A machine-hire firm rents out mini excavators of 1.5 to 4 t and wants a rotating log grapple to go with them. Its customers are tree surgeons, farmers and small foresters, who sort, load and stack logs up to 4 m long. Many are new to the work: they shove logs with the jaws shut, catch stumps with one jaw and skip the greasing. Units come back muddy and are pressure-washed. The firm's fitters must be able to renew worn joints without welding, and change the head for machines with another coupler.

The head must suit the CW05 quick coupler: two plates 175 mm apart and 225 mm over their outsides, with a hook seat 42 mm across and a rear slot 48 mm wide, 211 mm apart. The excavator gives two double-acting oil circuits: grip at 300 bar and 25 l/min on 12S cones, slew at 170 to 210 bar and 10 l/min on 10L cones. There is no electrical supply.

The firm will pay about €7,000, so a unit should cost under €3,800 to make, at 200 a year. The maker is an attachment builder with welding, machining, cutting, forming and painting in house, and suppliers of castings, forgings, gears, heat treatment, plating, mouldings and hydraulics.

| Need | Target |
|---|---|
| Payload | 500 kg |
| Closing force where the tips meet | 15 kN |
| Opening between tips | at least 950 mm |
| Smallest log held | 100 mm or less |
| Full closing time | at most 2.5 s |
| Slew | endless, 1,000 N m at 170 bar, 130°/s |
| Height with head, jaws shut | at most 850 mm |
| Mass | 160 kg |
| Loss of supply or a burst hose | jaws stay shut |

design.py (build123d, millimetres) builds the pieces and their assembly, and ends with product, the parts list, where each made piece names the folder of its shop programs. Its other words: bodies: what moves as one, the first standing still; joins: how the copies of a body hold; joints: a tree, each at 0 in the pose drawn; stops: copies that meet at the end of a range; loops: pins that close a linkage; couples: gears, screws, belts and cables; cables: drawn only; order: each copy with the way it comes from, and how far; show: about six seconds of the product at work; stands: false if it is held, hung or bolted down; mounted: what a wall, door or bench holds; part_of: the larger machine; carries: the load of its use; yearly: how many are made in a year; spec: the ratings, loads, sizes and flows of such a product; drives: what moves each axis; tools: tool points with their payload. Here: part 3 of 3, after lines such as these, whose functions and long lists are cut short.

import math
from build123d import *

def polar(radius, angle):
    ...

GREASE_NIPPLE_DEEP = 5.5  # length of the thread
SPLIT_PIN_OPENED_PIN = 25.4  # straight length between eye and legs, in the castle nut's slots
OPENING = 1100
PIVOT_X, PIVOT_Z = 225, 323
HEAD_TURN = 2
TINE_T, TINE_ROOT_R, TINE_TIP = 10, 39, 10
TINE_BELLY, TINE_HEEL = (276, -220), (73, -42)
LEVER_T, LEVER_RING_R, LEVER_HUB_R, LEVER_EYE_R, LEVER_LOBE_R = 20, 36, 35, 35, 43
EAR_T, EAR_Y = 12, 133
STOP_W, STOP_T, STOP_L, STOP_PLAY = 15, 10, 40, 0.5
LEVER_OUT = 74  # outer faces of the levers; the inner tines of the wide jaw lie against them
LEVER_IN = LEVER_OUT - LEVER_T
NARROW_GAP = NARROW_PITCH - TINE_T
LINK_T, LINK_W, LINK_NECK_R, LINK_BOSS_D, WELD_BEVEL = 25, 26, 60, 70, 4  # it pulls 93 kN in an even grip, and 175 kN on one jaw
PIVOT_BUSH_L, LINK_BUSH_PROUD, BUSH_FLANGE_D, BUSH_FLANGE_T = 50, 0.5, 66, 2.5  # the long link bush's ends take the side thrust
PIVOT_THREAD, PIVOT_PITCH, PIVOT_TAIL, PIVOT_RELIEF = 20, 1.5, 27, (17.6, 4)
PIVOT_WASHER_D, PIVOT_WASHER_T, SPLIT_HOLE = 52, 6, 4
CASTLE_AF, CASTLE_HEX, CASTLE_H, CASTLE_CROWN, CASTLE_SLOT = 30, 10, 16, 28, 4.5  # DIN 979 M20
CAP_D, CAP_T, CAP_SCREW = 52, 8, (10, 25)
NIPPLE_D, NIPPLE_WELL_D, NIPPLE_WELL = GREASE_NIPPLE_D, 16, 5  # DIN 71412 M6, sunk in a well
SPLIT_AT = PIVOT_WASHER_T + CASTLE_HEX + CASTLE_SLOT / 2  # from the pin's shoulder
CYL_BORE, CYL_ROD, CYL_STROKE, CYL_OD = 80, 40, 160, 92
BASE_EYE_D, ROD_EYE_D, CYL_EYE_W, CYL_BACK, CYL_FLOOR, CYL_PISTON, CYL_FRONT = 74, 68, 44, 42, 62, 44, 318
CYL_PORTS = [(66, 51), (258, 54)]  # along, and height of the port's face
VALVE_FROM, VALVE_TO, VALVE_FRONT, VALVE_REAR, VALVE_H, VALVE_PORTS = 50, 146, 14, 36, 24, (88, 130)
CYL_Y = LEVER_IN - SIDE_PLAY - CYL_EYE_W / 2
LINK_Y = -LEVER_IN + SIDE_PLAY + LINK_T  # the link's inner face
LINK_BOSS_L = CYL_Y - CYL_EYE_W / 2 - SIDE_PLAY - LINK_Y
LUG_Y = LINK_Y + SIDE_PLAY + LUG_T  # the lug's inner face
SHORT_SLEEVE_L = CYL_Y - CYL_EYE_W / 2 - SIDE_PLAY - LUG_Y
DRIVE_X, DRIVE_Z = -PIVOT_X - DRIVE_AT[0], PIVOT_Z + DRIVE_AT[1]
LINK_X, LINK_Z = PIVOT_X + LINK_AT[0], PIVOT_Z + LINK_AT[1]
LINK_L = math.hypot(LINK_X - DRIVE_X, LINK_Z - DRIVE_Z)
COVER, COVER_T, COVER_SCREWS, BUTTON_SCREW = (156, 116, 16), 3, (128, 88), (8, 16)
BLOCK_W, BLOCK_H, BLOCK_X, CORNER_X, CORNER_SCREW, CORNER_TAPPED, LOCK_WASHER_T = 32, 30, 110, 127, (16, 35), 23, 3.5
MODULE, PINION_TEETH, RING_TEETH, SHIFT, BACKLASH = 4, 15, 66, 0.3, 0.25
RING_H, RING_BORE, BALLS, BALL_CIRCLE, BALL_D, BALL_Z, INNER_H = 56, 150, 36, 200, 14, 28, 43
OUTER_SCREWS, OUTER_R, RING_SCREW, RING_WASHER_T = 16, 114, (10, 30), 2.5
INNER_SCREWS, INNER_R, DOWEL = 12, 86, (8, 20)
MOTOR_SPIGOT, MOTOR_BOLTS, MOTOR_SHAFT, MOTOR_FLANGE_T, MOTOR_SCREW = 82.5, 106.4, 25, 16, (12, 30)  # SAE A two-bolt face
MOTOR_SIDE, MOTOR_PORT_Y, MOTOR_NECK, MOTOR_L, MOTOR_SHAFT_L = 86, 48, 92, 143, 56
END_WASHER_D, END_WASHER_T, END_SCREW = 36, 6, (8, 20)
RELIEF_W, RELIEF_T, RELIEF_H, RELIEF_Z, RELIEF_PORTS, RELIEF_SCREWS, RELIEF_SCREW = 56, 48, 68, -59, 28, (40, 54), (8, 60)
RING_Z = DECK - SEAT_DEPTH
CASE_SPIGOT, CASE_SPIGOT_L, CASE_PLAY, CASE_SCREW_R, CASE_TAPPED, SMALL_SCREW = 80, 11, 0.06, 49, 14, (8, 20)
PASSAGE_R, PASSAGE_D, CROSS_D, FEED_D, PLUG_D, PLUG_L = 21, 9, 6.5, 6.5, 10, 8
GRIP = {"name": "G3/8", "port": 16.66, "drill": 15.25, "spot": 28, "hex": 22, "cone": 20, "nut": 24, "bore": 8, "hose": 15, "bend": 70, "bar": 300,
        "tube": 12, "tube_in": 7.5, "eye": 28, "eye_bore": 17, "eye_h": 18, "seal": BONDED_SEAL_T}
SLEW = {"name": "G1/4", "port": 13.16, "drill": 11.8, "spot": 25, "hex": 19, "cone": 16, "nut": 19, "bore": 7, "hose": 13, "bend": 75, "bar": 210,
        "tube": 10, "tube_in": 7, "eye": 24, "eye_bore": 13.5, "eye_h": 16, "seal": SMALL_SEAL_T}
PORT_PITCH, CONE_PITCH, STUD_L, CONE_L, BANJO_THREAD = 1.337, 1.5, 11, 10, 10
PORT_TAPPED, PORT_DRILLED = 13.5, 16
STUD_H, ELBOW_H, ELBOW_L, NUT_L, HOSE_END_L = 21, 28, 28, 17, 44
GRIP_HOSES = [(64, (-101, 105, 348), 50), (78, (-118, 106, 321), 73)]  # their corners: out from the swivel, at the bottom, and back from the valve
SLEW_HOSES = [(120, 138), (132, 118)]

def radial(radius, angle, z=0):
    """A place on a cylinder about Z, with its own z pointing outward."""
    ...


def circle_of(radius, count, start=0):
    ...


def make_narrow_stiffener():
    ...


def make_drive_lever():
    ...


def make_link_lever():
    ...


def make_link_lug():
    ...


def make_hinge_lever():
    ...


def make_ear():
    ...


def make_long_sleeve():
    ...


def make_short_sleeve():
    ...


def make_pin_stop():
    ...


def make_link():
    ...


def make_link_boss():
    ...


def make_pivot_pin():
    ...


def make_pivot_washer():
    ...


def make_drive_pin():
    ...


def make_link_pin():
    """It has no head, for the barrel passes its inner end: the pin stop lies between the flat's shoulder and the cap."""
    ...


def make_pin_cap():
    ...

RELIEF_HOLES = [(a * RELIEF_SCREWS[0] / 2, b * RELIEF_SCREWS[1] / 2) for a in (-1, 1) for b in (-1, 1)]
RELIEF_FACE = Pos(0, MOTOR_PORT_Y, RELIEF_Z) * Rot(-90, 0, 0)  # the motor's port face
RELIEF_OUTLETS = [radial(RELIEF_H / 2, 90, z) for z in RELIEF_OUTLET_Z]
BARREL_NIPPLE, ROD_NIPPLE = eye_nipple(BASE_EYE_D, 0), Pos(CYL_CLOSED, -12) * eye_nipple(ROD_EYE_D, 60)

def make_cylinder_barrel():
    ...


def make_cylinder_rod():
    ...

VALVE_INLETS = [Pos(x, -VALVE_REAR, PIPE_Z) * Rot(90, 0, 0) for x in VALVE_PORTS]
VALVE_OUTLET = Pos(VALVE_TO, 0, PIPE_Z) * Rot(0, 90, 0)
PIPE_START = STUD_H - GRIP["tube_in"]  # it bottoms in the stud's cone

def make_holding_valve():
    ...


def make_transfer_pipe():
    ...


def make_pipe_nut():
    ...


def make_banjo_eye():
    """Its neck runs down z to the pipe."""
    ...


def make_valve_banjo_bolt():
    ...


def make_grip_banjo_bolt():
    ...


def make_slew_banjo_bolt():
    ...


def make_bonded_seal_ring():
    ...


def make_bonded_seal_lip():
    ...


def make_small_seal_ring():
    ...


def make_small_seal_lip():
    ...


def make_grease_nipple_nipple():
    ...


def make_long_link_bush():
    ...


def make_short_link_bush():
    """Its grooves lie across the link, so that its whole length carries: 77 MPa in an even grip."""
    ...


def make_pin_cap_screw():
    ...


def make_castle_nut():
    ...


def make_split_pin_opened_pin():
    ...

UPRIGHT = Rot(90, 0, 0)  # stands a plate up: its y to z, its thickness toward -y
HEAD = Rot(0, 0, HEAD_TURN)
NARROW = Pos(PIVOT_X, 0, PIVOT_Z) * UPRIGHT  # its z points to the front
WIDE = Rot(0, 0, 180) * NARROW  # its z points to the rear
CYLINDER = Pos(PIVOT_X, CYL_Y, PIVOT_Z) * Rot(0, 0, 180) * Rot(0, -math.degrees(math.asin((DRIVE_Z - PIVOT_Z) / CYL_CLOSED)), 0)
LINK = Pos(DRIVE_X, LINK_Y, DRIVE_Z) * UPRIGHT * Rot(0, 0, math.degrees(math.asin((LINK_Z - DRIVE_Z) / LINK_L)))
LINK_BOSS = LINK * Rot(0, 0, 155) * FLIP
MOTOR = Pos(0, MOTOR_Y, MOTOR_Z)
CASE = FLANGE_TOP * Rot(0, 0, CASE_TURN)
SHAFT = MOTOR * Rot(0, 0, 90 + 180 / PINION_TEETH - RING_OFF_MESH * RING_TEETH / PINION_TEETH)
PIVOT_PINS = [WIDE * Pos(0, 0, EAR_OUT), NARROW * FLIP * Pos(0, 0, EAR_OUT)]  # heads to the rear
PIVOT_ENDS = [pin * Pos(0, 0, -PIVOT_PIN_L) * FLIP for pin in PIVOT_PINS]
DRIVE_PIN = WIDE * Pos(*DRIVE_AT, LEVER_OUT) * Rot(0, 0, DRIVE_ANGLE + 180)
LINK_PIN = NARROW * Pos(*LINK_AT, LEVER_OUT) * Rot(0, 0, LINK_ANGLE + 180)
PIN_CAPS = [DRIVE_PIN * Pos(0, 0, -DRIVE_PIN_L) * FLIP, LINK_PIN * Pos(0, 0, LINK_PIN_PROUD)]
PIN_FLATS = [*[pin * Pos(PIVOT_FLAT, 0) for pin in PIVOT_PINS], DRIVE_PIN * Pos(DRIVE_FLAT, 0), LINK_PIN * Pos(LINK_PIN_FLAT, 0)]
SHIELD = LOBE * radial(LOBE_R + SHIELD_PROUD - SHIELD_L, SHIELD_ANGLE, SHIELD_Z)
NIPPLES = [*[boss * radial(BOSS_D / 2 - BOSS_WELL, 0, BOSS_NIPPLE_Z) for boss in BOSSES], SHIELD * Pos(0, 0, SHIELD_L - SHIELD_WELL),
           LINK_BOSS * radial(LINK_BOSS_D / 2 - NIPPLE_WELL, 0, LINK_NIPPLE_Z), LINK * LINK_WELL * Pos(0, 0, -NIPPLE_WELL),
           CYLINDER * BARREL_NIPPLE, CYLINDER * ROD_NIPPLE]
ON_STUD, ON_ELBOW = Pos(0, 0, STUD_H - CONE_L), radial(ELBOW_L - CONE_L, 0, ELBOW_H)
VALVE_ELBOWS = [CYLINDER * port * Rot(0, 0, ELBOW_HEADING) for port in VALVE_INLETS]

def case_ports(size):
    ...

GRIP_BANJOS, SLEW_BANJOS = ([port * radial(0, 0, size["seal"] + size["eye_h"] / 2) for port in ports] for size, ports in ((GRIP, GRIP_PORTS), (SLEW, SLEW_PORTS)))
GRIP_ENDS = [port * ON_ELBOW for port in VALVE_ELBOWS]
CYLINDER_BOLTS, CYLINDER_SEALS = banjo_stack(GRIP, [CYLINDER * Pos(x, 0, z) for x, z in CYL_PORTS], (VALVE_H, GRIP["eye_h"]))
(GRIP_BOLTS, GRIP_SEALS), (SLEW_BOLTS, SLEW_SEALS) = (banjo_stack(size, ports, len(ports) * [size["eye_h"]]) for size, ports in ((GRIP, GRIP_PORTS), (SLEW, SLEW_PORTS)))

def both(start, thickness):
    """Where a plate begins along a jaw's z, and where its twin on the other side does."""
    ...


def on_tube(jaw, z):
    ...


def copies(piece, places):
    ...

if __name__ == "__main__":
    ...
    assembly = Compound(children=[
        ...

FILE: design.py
        *copies(make_narrow_stiffener(), [on_tube(NARROW, 0) * p for p in both(TINE_T / 2, NARROW_GAP)]),  # Narrow stiffener
        *copies(make_drive_lever(), [WIDE * p for p in both(LEVER_IN, LEVER_T)]),  # Drive lever
        NARROW * Pos(0, 0, LEVER_IN) * make_link_lever(),  # Link lever-1
        NARROW * Pos(0, 0, -LUG_Y) * make_link_lug(),  # Link lug-1
        NARROW * Pos(0, 0, -LEVER_OUT) * make_hinge_lever(),  # Hinge lever-1
        *copies(make_ear(), [jaw * p for jaw in (WIDE, NARROW) for p in both(EAR_Y, EAR_T)]),  # Ear
        WIDE * Pos(0, 0, -LEVER_IN) * make_long_sleeve(),  # Long sleeve-1
        NARROW * Pos(0, 0, -LUG_Y - SHORT_SLEEVE_L) * make_short_sleeve(),  # Short sleeve-1
        *copies(make_pin_stop(), [flat * Pos(STOP_PLAY + STOP_W / 2, STOP_L / 2, STOP_T / 2) * UPRIGHT for flat in PIN_FLATS]),  # Pin stop
        *copies(make_pivot_pin(), PIVOT_PINS),  # Pivot pin
        *copies(make_pivot_washer(), PIVOT_ENDS),  # Pivot washer
        *copies(make_castle_nut(), [end * Pos(0, 0, PIVOT_WASHER_T) for end in PIVOT_ENDS]),  # Castle nut
        *copies(make_split_pin_opened_pin(), [end * radial(SPLIT_PIN_OPENED_PIN / 2, 180, SPLIT_AT) * Rot(0, 0, 90) for end in PIVOT_ENDS]),  # Split pin
        DRIVE_PIN * make_drive_pin(),  # Drive pin-1
        LINK_PIN * make_link_pin(),  # Link pin-1
        *copies(make_pin_cap(), PIN_CAPS),  # Pin cap
        *copies(make_pin_cap_screw(), [cap * Pos(0, 0, CAP_T) for cap in PIN_CAPS]),  # Pin cap screw
        LINK * make_link(),  # Link-1
        LINK_BOSS * make_link_boss(),  # Link boss-1
        LINK * Pos(0, 0, -LINK_BOSS_L - LINK_BUSH_PROUD) * make_long_link_bush(),  # Long link bush-1
        LINK * Pos(LINK_L, 0) * make_short_link_bush(),  # Short link bush-1
        CYLINDER * make_cylinder_barrel(),  # Cylinder barrel-1
        CYLINDER * make_cylinder_rod(),  # Cylinder rod-1
        CYLINDER * make_holding_valve(),  # Holding valve-1
        CYLINDER * VALVE_OUTLET * ON_STUD * make_pipe_nut(),  # Pipe nut-1
        CYLINDER * VALVE_OUTLET * Pos(0, 0, PIPE_START) * make_transfer_pipe(),  # Transfer pipe-1
        CYLINDER * VALVE_OUTLET * Pos(0, 0, CYL_PORTS[1][0] - VALVE_TO) * make_banjo_eye(),  # Banjo eye-1
        CYLINDER_BOLTS[0] * make_valve_banjo_bolt(),  # Valve banjo bolt-1
        *copies(make_grip_banjo_bolt(), GRIP_BOLTS + CYLINDER_BOLTS[1:]),  # Grip banjo bolt
        *copies(make_slew_banjo_bolt(), SLEW_BOLTS),  # Slew banjo bolt
        *copies(make_bonded_seal_ring(), CYLINDER_SEALS + GRIP_SEALS),  # Bonded seal ring
        *copies(make_bonded_seal_lip(), CYLINDER_SEALS + GRIP_SEALS),  # Bonded seal lip
        *copies(make_small_seal_ring(), SLEW_SEALS),  # Small seal ring
        *copies(make_small_seal_lip(), SLEW_SEALS),  # Small seal lip
        *copies(make_grease_nipple_nipple(), NIPPLES),  # Grease nipple
    ])


# ---- Product
PAINT, PLATE, WEAR_PLATE, PIN_STEEL = "#30353d paint", "structural steel S355", "wear steel 450 HB", "alloy steel 42CrMo4"
WELDED = ["Adapter plate", "Hook plate", "Head cross plate", "Side eye", "Emblem plate", "Pedestal plate", "Upright", "Ring flange", "Base plate", "Drum", "Lobe wall", "Lobe lid",
          "Nipple shield", "Motor pad", "Pivot boss", "Corner block", "Hood", "Belly plate", "Guard wall", "Guard floor", "Guard strip",
          "Wide tube", "Narrow tube", "Middle stiffener", "Outer stiffener", "Narrow stiffener", "Short sleeve", "Pin stop", "Link boss"]
HARD_WELDED = ["Front side plate", "Rear side plate", "Tine", "Drive lever", "Link lever", "Link lug", "Hinge lever", "Ear", "Link"]
MADE = {**{name: (PLATE, PAINT) for name in WELDED}, **{name: (WEAR_PLATE, PAINT) for name in HARD_WELDED}, "Swivel case": ("ductile iron", PAINT), "Swivel spindle": (PIN_STEEL, "chrome"),
        "Swivel keeper": (PLATE, "zinc steel"), "Pinion": ("case-hardening steel 16MnCr5", "blackened steel"), "Pinion washer": ("steel C45", "blackened steel"),
        "Pivot pin": (PIN_STEEL, PAINT), "Link pin": (PIN_STEEL, PAINT),  # their shanks are hard chromed, and only their ends are painted
        "Drive pin": (PIN_STEEL, "chrome"), "Pivot washer": ("steel C45", PAINT), "Pin cap": ("steel C45", PAINT),
        "Transfer pipe": (PLATE, "zinc steel"), "Hand hole cover": (PLATE, PAINT), "Type plate": ("aluminium 5052-H32", "anodised aluminium"),
        "Warning plate": ("aluminium 5052-H32", "anodised aluminium"), "Long sleeve": ("structural steel S690", PAINT)}


def thread(male, d, pitch, start, end, place=Pos()):
    """A thread along the z of place."""
    return {"male": male, "d": d, "pitch": pitch, "from": spot(place * Pos(0, 0, start)), "to": spot(place * Pos(0, 0, end))}


def spot(place):
    return [round(v, 3) for v in place.position]


def heading(place, sign=1):
    return [round(sign * v, 4) for v in place.z_axis.direction]


def unit(name, grams=None, finish="zinc steel", material="steel", threads=(), **more):
    return {"bought": name, "material": material, "finish": finish, **({"grams": grams} if grams else {}), **({"threads": list(threads)} if threads else {}), **more}


def port_thread(size, male, depth, place=Pos()):
    return thread(male, size["port"], PORT_PITCH, 0, -depth, place)


def hollow_bolt(size, height, grams):
    length = height + 2 * size["seal"] + BANJO_THREAD
    return unit(f"banjo bolt {size['name']} x {length:.0f}, 400 bar", grams, threads=[thread(True, size["port"], PORT_PITCH, -height - size["seal"], -length)])


def nut_thread(size):
    return [thread(False, size["cone"], CONE_PITCH, 0, CONE_L)]


def fittings(name, size, cone, hose, grams):
    port = size["name"]
    return {
        f"{name} stud": unit(f"straight stud fitting ISO 8434-1, {port} to {cone}, with soft seal", grams[0], "blackened steel",
                             threads=[port_thread(size, True, STUD_L), thread(True, size["cone"], CONE_PITCH, STUD_H - CONE_L - 2, STUD_H)]),
        f"{name} hose banjo": unit(f"crimped end of a {hose}, banjo eye for {port}", grams[1]),
        f"{name} port cap": unit(f"blanking cap for a {cone} cone", grams[2], "blackened steel", threads=nut_thread(size)),
        f"{name} banjo bolt": hollow_bolt(size, size["eye_h"], grams[3]),
    }


RING = "four-point ball slewing ring 150 x 270 x 56, outside teeth module 4 x 66, grease port in the top face"
MOTOR_UNIT = "orbital hydraulic motor 100 cm3, SAE A two-bolt flange, keyed shaft 25 on needle bearings for 12 kN side load, 210 bar"  # the pinion puts 10 kN on it at the relief's setting
CYLINDER_UNIT = "hydraulic cylinder 80/40 x 160, damped at both ends, bushed eyes for 45 and 40 mm pins, 350 bar"
GRIP_HOSE, SLEW_HOSE = "hydraulic hose EN 857 2SC / SAE 100R16 DN8, 350 bar", "hydraulic hose EN 857 2SC / SAE 100R16 DN6, 400 bar"
BONDED_SEAL = "bonded seal G 3/8, 17.28 x 23.8 x 2.03, nitrile, 400 bar"
SMALL_SEAL = "bonded seal G 1/4, 13.74 x 20.57 x 2.03, nitrile, 400 bar"
BLACK = "blackened steel"
BOUGHT = {
    "Slewing ring outer": unit(RING, 7700, "bright steel", PIN_STEEL, [thread(False, RING_SCREW[0], 1.5, 0, -24, Pos(*p, RING_H)) for p in circle_of(OUTER_R, OUTER_SCREWS)]),
    "Slewing ring inner": unit(RING, 4200, "bright steel", PIN_STEEL, [thread(False, RING_SCREW[0], 1.5, 0, 22, Pos(*p)) for p in circle_of(INNER_R, INNER_SCREWS)]),
    "Slewing ring balls": unit(RING, 410, "bright steel", "bearing steel 100Cr6"),
    "Motor case": unit(MOTOR_UNIT, 5300, "black paint", "cast iron", [thread(False, RELIEF_SCREW[0], 1.25, 0, -16, RELIEF_FACE * Pos(*p)) for p in RELIEF_HOLES]),
    "Motor shaft": unit(MOTOR_UNIT, 600, "bright steel", threads=[thread(False, END_SCREW[0], 1.25, MOTOR_SHAFT_L, MOTOR_SHAFT_L - 18)]),

    "Relief block": unit("cross-port relief valve for an orbital motor, two cartridges set to 210 bar, G1/4", 1380, threads=[port_thread(SLEW, False, PORT_TAPPED, p) for p in RELIEF_OUTLETS]),
    "Cylinder barrel": unit(CYLINDER_UNIT, 6800, PAINT, threads=[*[port_thread(GRIP, False, z - CYL_BORE / 2, Pos(x, 0, z)) for x, z in CYL_PORTS], thread(False, NIPPLE_D, 1, 0, -8, BARREL_NIPPLE)]),
    "Cylinder rod": unit(CYLINDER_UNIT, 4500, PAINT, "steel, hard chromed", [thread(False, NIPPLE_D, 1, 0, -8, ROD_NIPPLE)]),
    "Holding valve": unit("single pilot-operated check valve with a shock relief set to 330 bar, banjo mounted, G3/8, 35 l/min, 350 bar", 780, threads=[port_thread(GRIP, False, STUD_L + 0.5, p) for p in (*VALVE_INLETS, VALVE_OUTLET)]),
    "Pipe nut": unit("union nut with cutting ring ISO 8434-1, 12S", 36, threads=nut_thread(GRIP)),
    "Banjo eye": unit("banjo eye 17 with brazing socket for 12 mm tube", 52),
    "Valve banjo bolt": hollow_bolt(GRIP, VALVE_H, 64),
    "Grip elbow": unit("adjustable stud elbow ISO 8434-1, G3/8 to 12S, with soft seal", 145, threads=[port_thread(GRIP, True, STUD_L), thread(True, GRIP["cone"], CONE_PITCH, -3, CONE_L, ON_ELBOW)]),
    "Bonded seal ring": unit(BONDED_SEAL, 2.25, material="zinc steel"),
    "Bonded seal lip": unit(BONDED_SEAL, 0.173, "black", "rubber"),
    "Small seal ring": unit(SMALL_SEAL, 2.0, material="zinc steel"),
    "Small seal lip": unit(SMALL_SEAL, 0.147, "black", "rubber"),
    **fittings("Grip", GRIP, "12S", GRIP_HOSE, (62, 90, 34, 56)),
    **fittings("Slew", SLEW, "10L", SLEW_HOSE, (38, 65, 22, 36)),
    "Grip hose end": unit(f"crimped end of a {GRIP_HOSE}, swivel nut 12S", 70, threads=nut_thread(GRIP)),
    "Passage plug": unit("screw plug M10x1 with soft seal, hexagon socket 5, 400 bar", 7, threads=[thread(True, PLUG_D, 1, 0, -PLUG_L)]),
    "Grease nipple": unit("grease nipple M6, DIN 71412 A, straight", 3.1, BLACK, "zinc steel", [thread(True, NIPPLE_D, 1, -GREASE_NIPPLE_DEEP, 0)]),
    "Angled nipple": unit("grease nipple M6, DIN 71412 B, 45 degrees", 6.1, BLACK, "zinc steel", [thread(True, NIPPLE_D, 1, -GREASE_NIPPLE_DEEP, 0)]),
    "Pivot bush": unit("hardened steel flanged bush 45 x 55 x 50 with grease groove", 322, "bright steel", "hardened steel"),
    "Long link bush": unit("hardened steel bush 40 x 48 x 62 with grease groove", 262, "bright steel", "hardened steel"),
    "Short link bush": unit("hardened steel bush 50 x 60 x 25 with two lengthwise grease grooves", 163, "bright steel", "hardened steel"),
    "Pivot shim": unit("steel shim for a 45 mm pin, 45 x 70 x 2", 35, "bright steel"),
    "Lip seal": unit("rotary shaft seal 250 x 280 x 15, type AS, nbr", 330, "black rubber", "rubber NBR"),
    "Rotary seal": unit("rotary seal 60 x 71 x 4.2, PTFE lip on a nitrile ring, 300 bar", 6, "black rubber", "rubber NBR"),
    "Guide ring": unit("split guide strip 60 x 63 x 3.9, filled PTFE", 3, "brown plastic", "PTFE", flexible=True),
    "Thrust washer": unit("bronze thrust washer 60 x 75 x 1.5", 21, "bronze", "phosphor bronze"),
    "Circlip": unit("shaft circlip DIN 471 58 x 2, groove 55 x 2.15", 12.6, BLACK, "spring steel", flexible=True),
    "Key": unit("parallel key DIN6885 A 8 x 7 x 32, steel C45", 13, "bright steel", "steel C45"),
    "Castle nut": unit("castle nut DIN 979 M20x1.5", 50, BLACK, threads=[thread(False, PIVOT_THREAD, PIVOT_PITCH, 0, CASTLE_H)]),
    "Split pin": unit("opened split pin ISO1234 4 x 40, in a castle nut, zinc-plated steel", 4, BLACK, "mild steel", set=True),
    "Lock washer": unit("spring washer DIN 7980 16, for cap screws", 7, BLACK, "spring steel"),
    "Ring lock washer": unit("spring washer DIN 7980 10, for cap screws", 2.3, BLACK, "spring steel"),
    "Grooved pin": unit("grooved pin 3 x 6, round head, steel, ISO 8746", 0.507, material="mild steel"),
    "Port O-ring": {"bought": "ORING 14x2.5"},
    "Dowel": unit("slotted spring pin ISO 8752 8 x 20, heavy duty", 4.4, BLACK, "spring steel"),
    "Head bolt": {"bought": "ISO4017 M14x60", "finish": "zinc steel"},
    "Head nut": {"bought": "ISO7040 M14", "finish": "zinc steel"},
    "Head washer": {"bought": "ISO7089 M14", "finish": "zinc steel"},
    **{name: {"bought": f"{standard} M{d}x{length}", "finish": BLACK} for name, standard, (d, length) in (
        ("Ring screw", "ISO4762", RING_SCREW), ("Corner screw", "ISO4762", CORNER_SCREW), ("Motor screw", "ISO4762", MOTOR_SCREW), ("Swivel screw", "ISO4762", SMALL_SCREW),
        ("Relief screw", "ISO4762", RELIEF_SCREW), ("Button screw", "ISO7380", BUTTON_SCREW), ("Pin cap screw", "ISO10642", CAP_SCREW), ("Pinion screw", "ISO10642", END_SCREW))},
}


def named(piece, *numbers):
    return [f"{piece}-{n}" for n in numbers or (1,)]


def first(piece, last, start=1):
    return named(piece, *range(start, last + 1))


def ones(*pieces):
    return [f"{piece}-1" for piece in pieces]


def bonded(*numbers):
    return named("Bonded seal ring", *numbers) + named("Bonded seal lip", *numbers)


def small_bonded(*numbers):
    return named("Small seal ring", *numbers) + named("Small seal lip", *numbers)


def pairs(how, *groups):
    """Joins each copy of a group's list to the group's first copy."""
    return [[other, one, how] for one, others in groups for other in others]


UP, DOWN, RIGHT, LEFT, REAR, FRONT = [0, 0, 1], [0, 0, -1], [1, 0, 0], [-1, 0, 0], [0, 1, 0], [0, -1, 0]
PIPE_WAY = heading(CYLINDER * VALVE_OUTLET)
HEAD_RIGHT, HEAD_LEFT, CASE_RIGHT, CASE_LEFT = (heading(place * Rot(0, 90, 0), sign) for place in (HEAD, CASE) for sign in (1, -1))


def put(names, way=None, travel=40):
    return {"put": names, **({"from": way, "travel": travel} if way else {})}


def steer(names, *moves):
    """They go in by several straight moves, listed from their place outward as (way, travel)."""
    return {"put": names, "path": [[round(travel * v, 3) for v in way] for way, travel in moves]}


def level(angle):
    return [*polar(1, angle), 0]


def each(names, places, travel=30):
    """Each copy goes in along its own axis."""
    return [put([name], heading(place), travel) for name, place in zip(names, places)]


def group(name, *steps):
    return {"group": name, "steps": list(steps)}


def stiffener_way(jaw):
    return heading(on_tube(jaw, 0) * Rot(0, 90, 0))


def pivot_steps(k):
    return [put(named("Pivot shim", 2 * k - 1, 2 * k), UP, 80), put(named("Pivot pin", k), REAR, 340), put(named("Pivot washer", k), FRONT), put(named("Castle nut", k), FRONT),
            put(named("Split pin", k), heading(PIVOT_ENDS[k - 1] * radial(0, 180)), 45)]


def hose(size, start, end, body, out, *rest):
    """Straight runs and bends of the hose's own radius. Its corners lie out along its start, at the points given, and back along its end, which is on that body."""
    mouth, tail, (*via, back) = start * Pos(0, 0, HOSE_END_L), end * Pos(0, 0, HOSE_END_L), rest
    way = FilletPolyline(mouth.position, (mouth * Pos(0, 0, out)).position, *via, (tail * Pos(0, 0, back)).position, tail.position, radius=size["bend"])
    spans = round(way.length / 40)
    return {"d": size["hose"], "finish": "black rubber",
            "through": [[body if k > spans - 3 else "body", spot(Pos(way @ (k / spans))), [round(v, 4) for v in way % (k / spans)]] for k in range(spans + 1)]}


SLEW_TORQUE = 100 / (2 * math.pi) * 0.1 * RING_TEETH / PINION_TEETH * 0.84  # N m a bar: 100 cm3, the gears, and their losses
PISTON_AREA = math.pi / 4 * CYL_BORE**2
GRIP_FORCE = round(PISTON_AREA * GRIP["bar"] / 10)  # N, closing; each jaw gets 3.8 kN m open, 7.4 halfway and 3.6 shut, and 17 kN where the tips meet
WIDE_SWING, NARROW_SWING, BARREL_SWING, LINK_SWING = 113, 112.9, 113.1, 108  # over the cylinder's stroke, from 1100 open to a pocket of 71
PAYLOAD, CLOSING_FORCE, TIP_REACH = 500, 15000, math.hypot(OPENING / 2 - PIVOT_X, PIVOT_Z)
JAW_TORQUE = round(CLOSING_FORCE * math.sqrt(TIP_REACH**2 - PIVOT_X**2))  # N mm for the rated closing force, which acts level where the tips meet

product = {
    "name": "Rotating seven-tine log grapple",
    "yearly": 200,
    "pieces": {**{name: {"folder": name.lower().replace(" ", "_"), "material": material, "finish": finish} for name, (material, finish) in MADE.items()}, **BOUGHT},
    "bodies": {
        "head": ones("Adapter plate", "Ring flange", "Pedestal plate", "Slewing ring outer", "Swivel case"),
        "body": [*ones("Base plate", "Drum", "Lobe wall", "Lobe lid", "Nipple shield", "Motor pad", "Lip seal", "Slewing ring inner", "Slewing ring balls", "Swivel spindle", "Thrust washer", "Circlip",
                       "Motor case", "Relief block", "Front side plate", "Rear side plate", "Hand hole cover", "Warning plate", "Belly plate", "Guard wall", "Guard floor"),
                 *first("Ring screw", 28, 17), *named("Dowel", 3, 4), *first("Passage plug", 4), *first("Swivel keeper", 2), *first("Button screw", 8),
                 *first("Grip hose banjo", 2), *first("Slew hose banjo", 4), *first("Grip banjo bolt", 2), *first("Slew banjo bolt", 4), *bonded(5, 6, 7, 8), *small_bonded(*range(1, 9)),
                 *first("Corner screw", 4), *first("Lock washer", 4), *first("Pivot shim", 4),
                 *first("Motor screw", 2), *first("Port O-ring", 2), *first("Relief screw", 4), *first("Pivot boss", 4), *first("Pivot bush", 4), *first("Corner block", 4),
                 *first("Hood", 2), *first("Guard strip", 2), *first("Grease nipple", 5)],
        "pinion": ones("Motor shaft", "Key", "Pinion", "Pinion washer", "Pinion screw"),
        "wide jaw": [*ones("Wide tube", "Middle stiffener", "Long sleeve", "Pin stop", "Pivot pin", "Pivot washer", "Castle nut", "Split pin", "Drive pin", "Pin cap", "Pin cap screw"),
                     *first("Tine", 4), *first("Outer stiffener", 2), *first("Drive lever", 2), *first("Ear", 2), "Pin stop-3"],
        "narrow jaw": [*ones("Narrow tube", "Link lever", "Link lug", "Hinge lever", "Short sleeve", "Link pin"), *first("Tine", 7, 5), *first("Narrow stiffener", 2), *named("Ear", 3, 4),
                       *[f"{piece}-2" for piece in ("Pin stop", "Pivot pin", "Pivot washer", "Castle nut", "Split pin", "Pin cap", "Pin cap screw")], "Pin stop-4"],
        "link": [*ones("Link", "Link boss", "Long link bush", "Short link bush"), *named("Grease nipple", 6, 7)],
        "barrel": [*ones("Cylinder barrel", "Holding valve", "Pipe nut", "Transfer pipe", "Banjo eye", "Valve banjo bolt"), "Grip banjo bolt-3", *bonded(1, 2, 3, 4), "Grip stud-3", *first("Grip elbow", 2),
                   *first("Grip hose end", 2), "Grease nipple-8"],
        "rod": ["Cylinder rod-1", "Grease nipple-9"],
    },
    # The welds are MAG welds, the long sleeve's with filler to match its S690. Ring, motor, relief and swivel screws and the countersunk ones go in with thread locker, which is not listed
    "joins": [
        *pairs("weld",
               ("Adapter plate-1", [*first("Hook plate", 2), "Head cross plate-1"]), ("Head cross plate-1", first("Hook plate", 2)), ("Hook plate-1", ones("Side eye", "Emblem plate")),
               ("Ring flange-1", first("Upright", 4)), ("Pedestal plate-1", first("Upright", 4)),
               ("Base plate-1", ones("Drum", "Lobe wall", "Motor pad")), ("Drum-1", ones("Lobe wall", "Lobe lid")), ("Lobe wall-1", ones("Lobe lid", "Nipple shield")),
               ("Front side plate-1", [*named("Pivot boss", 2, 3), *named("Corner block", 1, 3), *first("Hood", 2), *first("Guard strip", 2), *ones("Belly plate", "Guard wall", "Guard floor")]),
               ("Rear side plate-1", [*named("Pivot boss", 1, 4), *named("Corner block", 2, 4), *first("Hood", 2), "Belly plate-1"]), ("Guard wall-1", ones("Guard floor")),
               ("Wide tube-1", [*first("Tine", 4), *first("Drive lever", 2), *first("Ear", 2), *first("Outer stiffener", 2), "Middle stiffener-1"]),
               ("Middle stiffener-1", [*first("Tine", 2), *first("Drive lever", 2)]), ("Long sleeve-1", first("Drive lever", 2)),
               ("Outer stiffener-1", [*named("Tine", 1, 3), "Ear-1"]), ("Outer stiffener-2", [*named("Tine", 2, 4), "Ear-2"]), ("Ear-2", ["Pin stop-1"]),
               ("Drive lever-1", ["Tine-1"]), ("Drive lever-2", ["Tine-2", "Pin stop-3"]),
               ("Narrow tube-1", [*first("Tine", 7, 5), *named("Ear", 3, 4), *first("Narrow stiffener", 2), *ones("Link lever", "Link lug", "Hinge lever")]),
               ("Narrow stiffener-1", [*named("Tine", 5, 6), "Hinge lever-1", "Ear-3"]), ("Narrow stiffener-2", [*named("Tine", 5, 7), *ones("Link lever", "Link lug"), "Ear-4"]),
               ("Link lug-1", ["Short sleeve-1"]), ("Link lever-1", ["Pin stop-4"]), ("Ear-3", ["Pin stop-2"]), ("Link-1", ["Link boss-1"])),
        *pairs("press", *[(f"Pivot boss-{k}", named("Pivot bush", k)) for k in range(1, 5)], ("Link boss-1", ["Long link bush-1"]), ("Link-1", ["Short link bush-1"]),
               ("Drum-1", ["Lip seal-1"]), ("Ring flange-1", named("Dowel", 1, 2)), ("Base plate-1", named("Dowel", 3, 4)), ("Adapter plate-1", first("Grooved pin", 4))),
        ["Banjo eye-1", "Transfer pipe-1", "solder"],  # silver brazed by torch
        ["Pipe nut-1", "Transfer pipe-1", "crimp"],  # the nut drives a cutting ring into the pipe, and can be undone
    ],
    "joints": [
        {"name": "slew", "type": "hinge", "on": "head", "moves": "body", "at": [0, 0, RING_Z + BALL_Z], "axis": UP},
        {"name": "motor", "type": "hinge", "on": "body", "moves": "pinion", "at": spot(MOTOR), "axis": UP},
        {"name": "wide jaw", "type": "hinge", "on": "body", "moves": "wide jaw", "at": spot(WIDE), "axis": FRONT, "range": [0, WIDE_SWING]},
        {"name": "narrow jaw", "type": "hinge", "on": "body", "moves": "narrow jaw", "at": spot(NARROW), "axis": REAR, "range": [0, NARROW_SWING]},
        {"name": "barrel", "type": "hinge", "on": "narrow jaw", "moves": "barrel", "at": spot(CYLINDER), "axis": FRONT, "range": [0, BARREL_SWING]},
        {"name": "grip", "type": "slide", "on": "barrel", "moves": "rod", "at": spot(CYLINDER * Pos(CYL_FRONT, 0)), "axis": heading(CYLINDER * Rot(0, 90, 0)), "range": [0, CYL_STROKE]},
        {"name": "link", "type": "hinge", "on": "wide jaw", "moves": "link", "at": spot(LINK), "axis": REAR, "range": [0, LINK_SWING]},
    ],
    "loops": [{"between": ["rod", "wide jaw"], "at": [DRIVE_X, CYL_Y, DRIVE_Z], "axis": REAR}, {"between": ["link", "narrow jaw"], "at": [LINK_X, LINK_Y - LINK_T / 2, LINK_Z], "axis": REAR}],
    "stops": [{"joint": "grip", "at": at, "between": ["Cylinder rod-1", "Cylinder barrel-1"]} for at in (0, CYL_STROKE)],
    "couples": [{"follows": "motor", "drive": "slew", "ratio": RING_TEETH / PINION_TEETH, "between": ["Pinion-1", "Slewing ring outer-1"]}],
    "drives": [
        {"joint": "slew", "by": ["Motor case-1", "Motor shaft-1"], "rated": round(170 * SLEW_TORQUE), "peak": round(SLEW["bar"] * SLEW_TORQUE), "speed": 130},
        {"joint": "grip", "by": ["Cylinder barrel-1", "Cylinder rod-1"], "rated": GRIP_FORCE, "peak": GRIP_FORCE, "speed": round(25e6 / 60 / PISTON_AREA), "brake": True},  # its brake is the holding valve, which locks the oil in
    ],
    "tools": [{"on": "Tine-5", "at": spot(NARROW * Pos(*TINE_BELLY)), "payload_kg": PAYLOAD}],  # the log lies in both jaws; here one tine takes it all
    # Supply: two double-acting oil circuits of the excavator, whose hoses take the place of the four port caps. There are no electrics.
    #   Grip, 300 bar, 25 l/min: the 12S studs on the swivel, grooves 2 and 4, two DN8 hoses, the holding valve; its banjo bolt feeds the barrel's base, its pipe the rod end.
    #     The valve locks the base alone, and its relief lets a blow or warm oil out at 330 bar; the rod end stays open to the excavator's port relief.
    #   Slew, 170 to 210 bar, 10 l/min: the 10L studs on the swivel, grooves 1 and 3, two DN6 hoses, the cross-port relief block, the motor.
    #   Stop: the excavator's valves centre when its safety lever is raised. Trapped oil then holds the slew, and the holding valve keeps the jaws shut.
    "cables": [
        *[hose(GRIP, start, end, "barrel", *corners) for start, end, corners in zip(GRIP_BANJOS, GRIP_ENDS[::-1], GRIP_HOSES)],
        *[hose(SLEW, start, end, "body", *corners) for start, end, corners in zip(SLEW_BANJOS, SLEW_BANJOS[2:], SLEW_HOSES)],
    ],
    "order": [  # all weldments are welded, bored and painted before any other piece goes in
        group("body", put(["Belly plate-1"]), put(["Front side plate-1"], FRONT), put(["Rear side plate-1"], REAR), put(named("Pivot boss", 1, 4), FRONT, 30), put(named("Pivot boss", 2, 3), REAR, 30),
              put(first("Corner block", 4), UP), put(["Hood-1"], LEFT), put(["Hood-2"], RIGHT), put(["Guard wall-1"], FRONT), put(["Guard floor-1"], DOWN), put(first("Guard strip", 2), FRONT)),
        put(["@body"]),
        put(named("Pivot bush", 1, 4), REAR, 70), put(named("Pivot bush", 2, 3), FRONT, 70), *each(first("Grease nipple", 4), NIPPLES),
        group("linkage",
              group("wide jaw", put(["Wide tube-1"]), put(["Middle stiffener-1"], stiffener_way(WIDE)), put(["Drive lever-1"], FRONT, 200), put(["Long sleeve-1"], UP, 80),
                    put(["Drive lever-2"], REAR, 200), put(["Pin stop-3"], REAR), put(["Tine-1"], FRONT, 180), put(["Tine-2"], REAR, 180), put(first("Outer stiffener", 2), stiffener_way(WIDE)),
                    put(["Ear-1"], FRONT, 120), put(["Ear-2"], REAR, 120), put(["Pin stop-1"], REAR), put(["Tine-3"], FRONT), put(["Tine-4"], REAR)),
              put(["@wide jaw"]),
              group("link", put(["Link-1"]), put(["Link boss-1"], REAR), put(["Long link bush-1", "Short link bush-1"], FRONT, 80), *each(named("Grease nipple", 6, 7), NIPPLES[5:])),
              put(["@link"], RIGHT, 100),
              group("cylinder", put(ones("Cylinder barrel", "Cylinder rod")), *each(named("Grease nipple", 8, 9), NIPPLES[7:])),
              put(["@cylinder"], UP, 150), put(["Drive pin-1"], REAR, 170), put(["Pin cap-1"], FRONT), put(["Pin cap screw-1"], FRONT)),
        steer(["@linkage"], (UP, 62), (LEFT, 620)),
        *pivot_steps(1),
        group("narrow jaw", put(["Narrow tube-1"]), put(["Tine-5"], REAR, 190), put(first("Narrow stiffener", 2), stiffener_way(NARROW)), put(["Link lug-1"], FRONT, 170),
              put(["Short sleeve-1"], REAR), put(["Link lever-1"], FRONT, 130), put(["Pin stop-4"], FRONT), put(["Hinge lever-1"], REAR, 130), put(["Ear-3"], REAR, 60), put(["Ear-4"], FRONT, 60),
              put(["Pin stop-2"], REAR), put(["Tine-6"], REAR), put(["Tine-7"], FRONT)),
        put(["@narrow jaw"], RIGHT, 200),
        *pivot_steps(2),
        put(["Link pin-1"], REAR, 80), put(["Pin cap-2"], FRONT), put(["Pin cap screw-2"], FRONT),
        steer(bonded(1, 2), (UP, 20), (LEFT, 45), (UP, 150)),
        group("valve", put(["Holding valve-1"]), put(["Grip stud-3"], PIPE_WAY),
              group("pipe", put(["Transfer pipe-1"]), put(["Banjo eye-1"], PIPE_WAY), put(["Pipe nut-1"], [-v for v in PIPE_WAY])), put(["@pipe"], PIPE_WAY),
              *each(named("Grip elbow", 2, 1), VALVE_ELBOWS[::-1])),
        steer(["@valve"], (UP, 10), (LEFT, 60), (UP, 150)),
        steer(bonded(3, 4), (UP, 20), (LEFT, 45), (UP, 150)), steer(["Valve banjo bolt-1", "Grip banjo bolt-3"], (heading(CYLINDER), 44), (LEFT, 50), (UP, 120)),
        group("rotator",
              group("housing", put(["Base plate-1"]), put(["Motor pad-1"], DOWN), put(["Drum-1"], UP), put(["Lobe wall-1"], FRONT), put(["Nipple shield-1"], heading(SHIELD)), put(["Lobe lid-1"], UP)),
              put(["@housing"]), *each(["Grease nipple-5"], NIPPLES[4:]), put(named("Dowel", 3, 4), UP, 70),
              put(ones("Slewing ring inner", "Slewing ring balls", "Slewing ring outer"), UP, 70), put(first("Ring screw", 28, 17), DOWN), put(["Lip seal-1"], UP),
              group("motor", put(ones("Motor case", "Motor shaft")), put(["Key-1"], heading(SHAFT * radial(0, 0))), put(["Pinion-1"], UP, 60), put(["Pinion washer-1"], UP),
                    put(["Pinion screw-1"], UP), put(first("Port O-ring", 2), REAR), put(["Relief block-1"], REAR), put(first("Relief screw", 4), REAR, 70)),
              put(["@motor"], DOWN, 80), put(first("Motor screw", 2), DOWN),
              group("pedestal",
                    group("pedestal frame", put(["Ring flange-1"]), put(first("Upright", 4), UP), put(["Pedestal plate-1"], UP)),
                    put(["@pedestal frame"]), put(named("Dowel", 1, 2), DOWN), put(["Angled nipple-1"], UP),
                    group("swivel", put(["Swivel case-1"]), put(first("Rotary seal", 5) + first("Guide ring", 2), UP, 100), put(["Swivel spindle-1"], DOWN, 120),
                          put(["Thrust washer-1"], UP), put(["Circlip-1"], UP), put(first("Passage plug", 4), UP)),
                    put(["@swivel"], UP, 200), put(first("Swivel screw", 4), DOWN),
                    put(first("Grip stud", 2), CASE_RIGHT), put(first("Slew stud", 2), CASE_LEFT), put(first("Grip port cap", 2), CASE_RIGHT), put(first("Slew port cap", 2), CASE_LEFT)),
              put(["@pedestal"], UP, 100),
              *[steer(named(piece, k + 1), (UP, 45), (level(HEAD_TURN + 360 * k / OUTER_SCREWS + 90 * (k % 4 == 2)), 160))  # those behind an upright come along it
                for k in range(OUTER_SCREWS) for piece in ("Ring lock washer", "Ring screw")],
              put(first("Swivel keeper", 2), DOWN), put(first("Button screw", 4), DOWN),
              put(bonded(5, 6) + small_bonded(1, 2, 3, 4), DOWN), put(first("Grip hose banjo", 2) + first("Slew hose banjo", 4), DOWN), put(bonded(7, 8) + small_bonded(5, 6, 7, 8), DOWN),
              put(first("Grip banjo bolt", 2) + first("Slew banjo bolt", 4), DOWN)),
        put(["@rotator"], UP, 180),
        *[steer(named(piece, *numbers), (UP, CORNER_SCREW[1] + 0.2), (way, 80)) for piece in ("Lock washer", "Corner screw") for numbers, way in (((1, 2), LEFT), ((3, 4), RIGHT))],
        *[steer([name], (heading(end), CONE_L + 1), (REAR, 70)) for name, end in zip(first("Grip hose end", 2), GRIP_ENDS)],  # through the hand hole
        put(["Hand hole cover-1"], REAR), put(["Warning plate-1"], REAR), put(first("Button screw", 8, 5), REAR),
        group("hook head", put(["Adapter plate-1"]), put(["Head cross plate-1"], UP), put(first("Hook plate", 2), UP, 80), put(ones("Side eye", "Emblem plate"), HEAD_LEFT)),
        put(["@hook head"], UP), put(["Type plate-1"], UP), put(first("Grooved pin", 4), UP),
        put(first("Head washer", 4), UP), put(first("Head bolt", 4), UP, 70),
        *[steer(named(piece, *numbers), (DOWN, 26), (way, 80)) for piece, numbers, way in (
            ("Head washer", (5, 7, 9, 11), FRONT), ("Head washer", (6, 8, 10, 12), REAR), ("Head nut", (1, 3), FRONT), ("Head nut", (2, 4), REAR))],
        put(named("Head washer", 13, 14), HEAD_LEFT), put(named("Head washer", 15, 16), HEAD_RIGHT), put(named("Head nut", 5, 6), HEAD_LEFT), put(named("Head nut", 7, 8), HEAD_RIGHT),
        steer(named("Head bolt", 5, 6), (DOWN, 62), (LEFT, 80)), steer(named("Head bolt", 7, 8), (DOWN, 62), (RIGHT, 80)),
    ],
    "show": [{"move": {"slew": 90}, "seconds": 1}, {"move": {"grip": CYL_STROKE}, "seconds": 1.9}, {"move": {"slew": 360}, "seconds": 2.2}, {"move": {"grip": 0}, "seconds": 1.4}],
    "stands": False,
    "mounted": first("Hook plate", 2),
    "part_of": "excavator",
    "carries": [{"on": first("Tine", 7), "newtons": round(PAYLOAD * 9.81)}],
    "spec": {
        "size": [1113, 466, 846],  # wide open, with the head; shut, it is 766 high
        "grams": 160000,
        "mates": [["Grip stud-1", "M20x1.5"], ["Slew stud-1", "M16x1.5"]],
        "work": [{"drive": "grip", "by": "fluid", "out": jaw, "travel": 112, "newtons": JAW_TORQUE, "rated": GRIP_FORCE // 2} for jaw in ("wide jaw", "narrow jaw")],  # the jaws share the cylinder
        "loads": [{"joint": "slew", "newton_metres": round(SLEW["bar"] * SLEW_TORQUE)}, {"joint": "grip", "newtons": GRIP_FORCE},
                  {"on": "Tine-5", "newtons": round(PAYLOAD * 9.81), "way": RIGHT, "at": spot(NARROW * Pos(*TINE_BELLY))},  # the log, with the head tilted level
                  *[{"in": piece, "bar": GRIP["bar"]} for piece in ones("Swivel case", "Swivel spindle", "Transfer pipe")]],
        "flows": [{"of": "oil", "bar": size["bar"], "in": spot(mouth * Pos(0, 0, STUD_H - 2)), "out": spot(end * Pos(0, 0, HOSE_END_L - 2)), "bore": 6}
                  for size, ends in ((GRIP, GRIP_BANJOS), (SLEW, SLEW_BANJOS)) for mouth, end in zip(case_ports(size), ends)],
    },
}
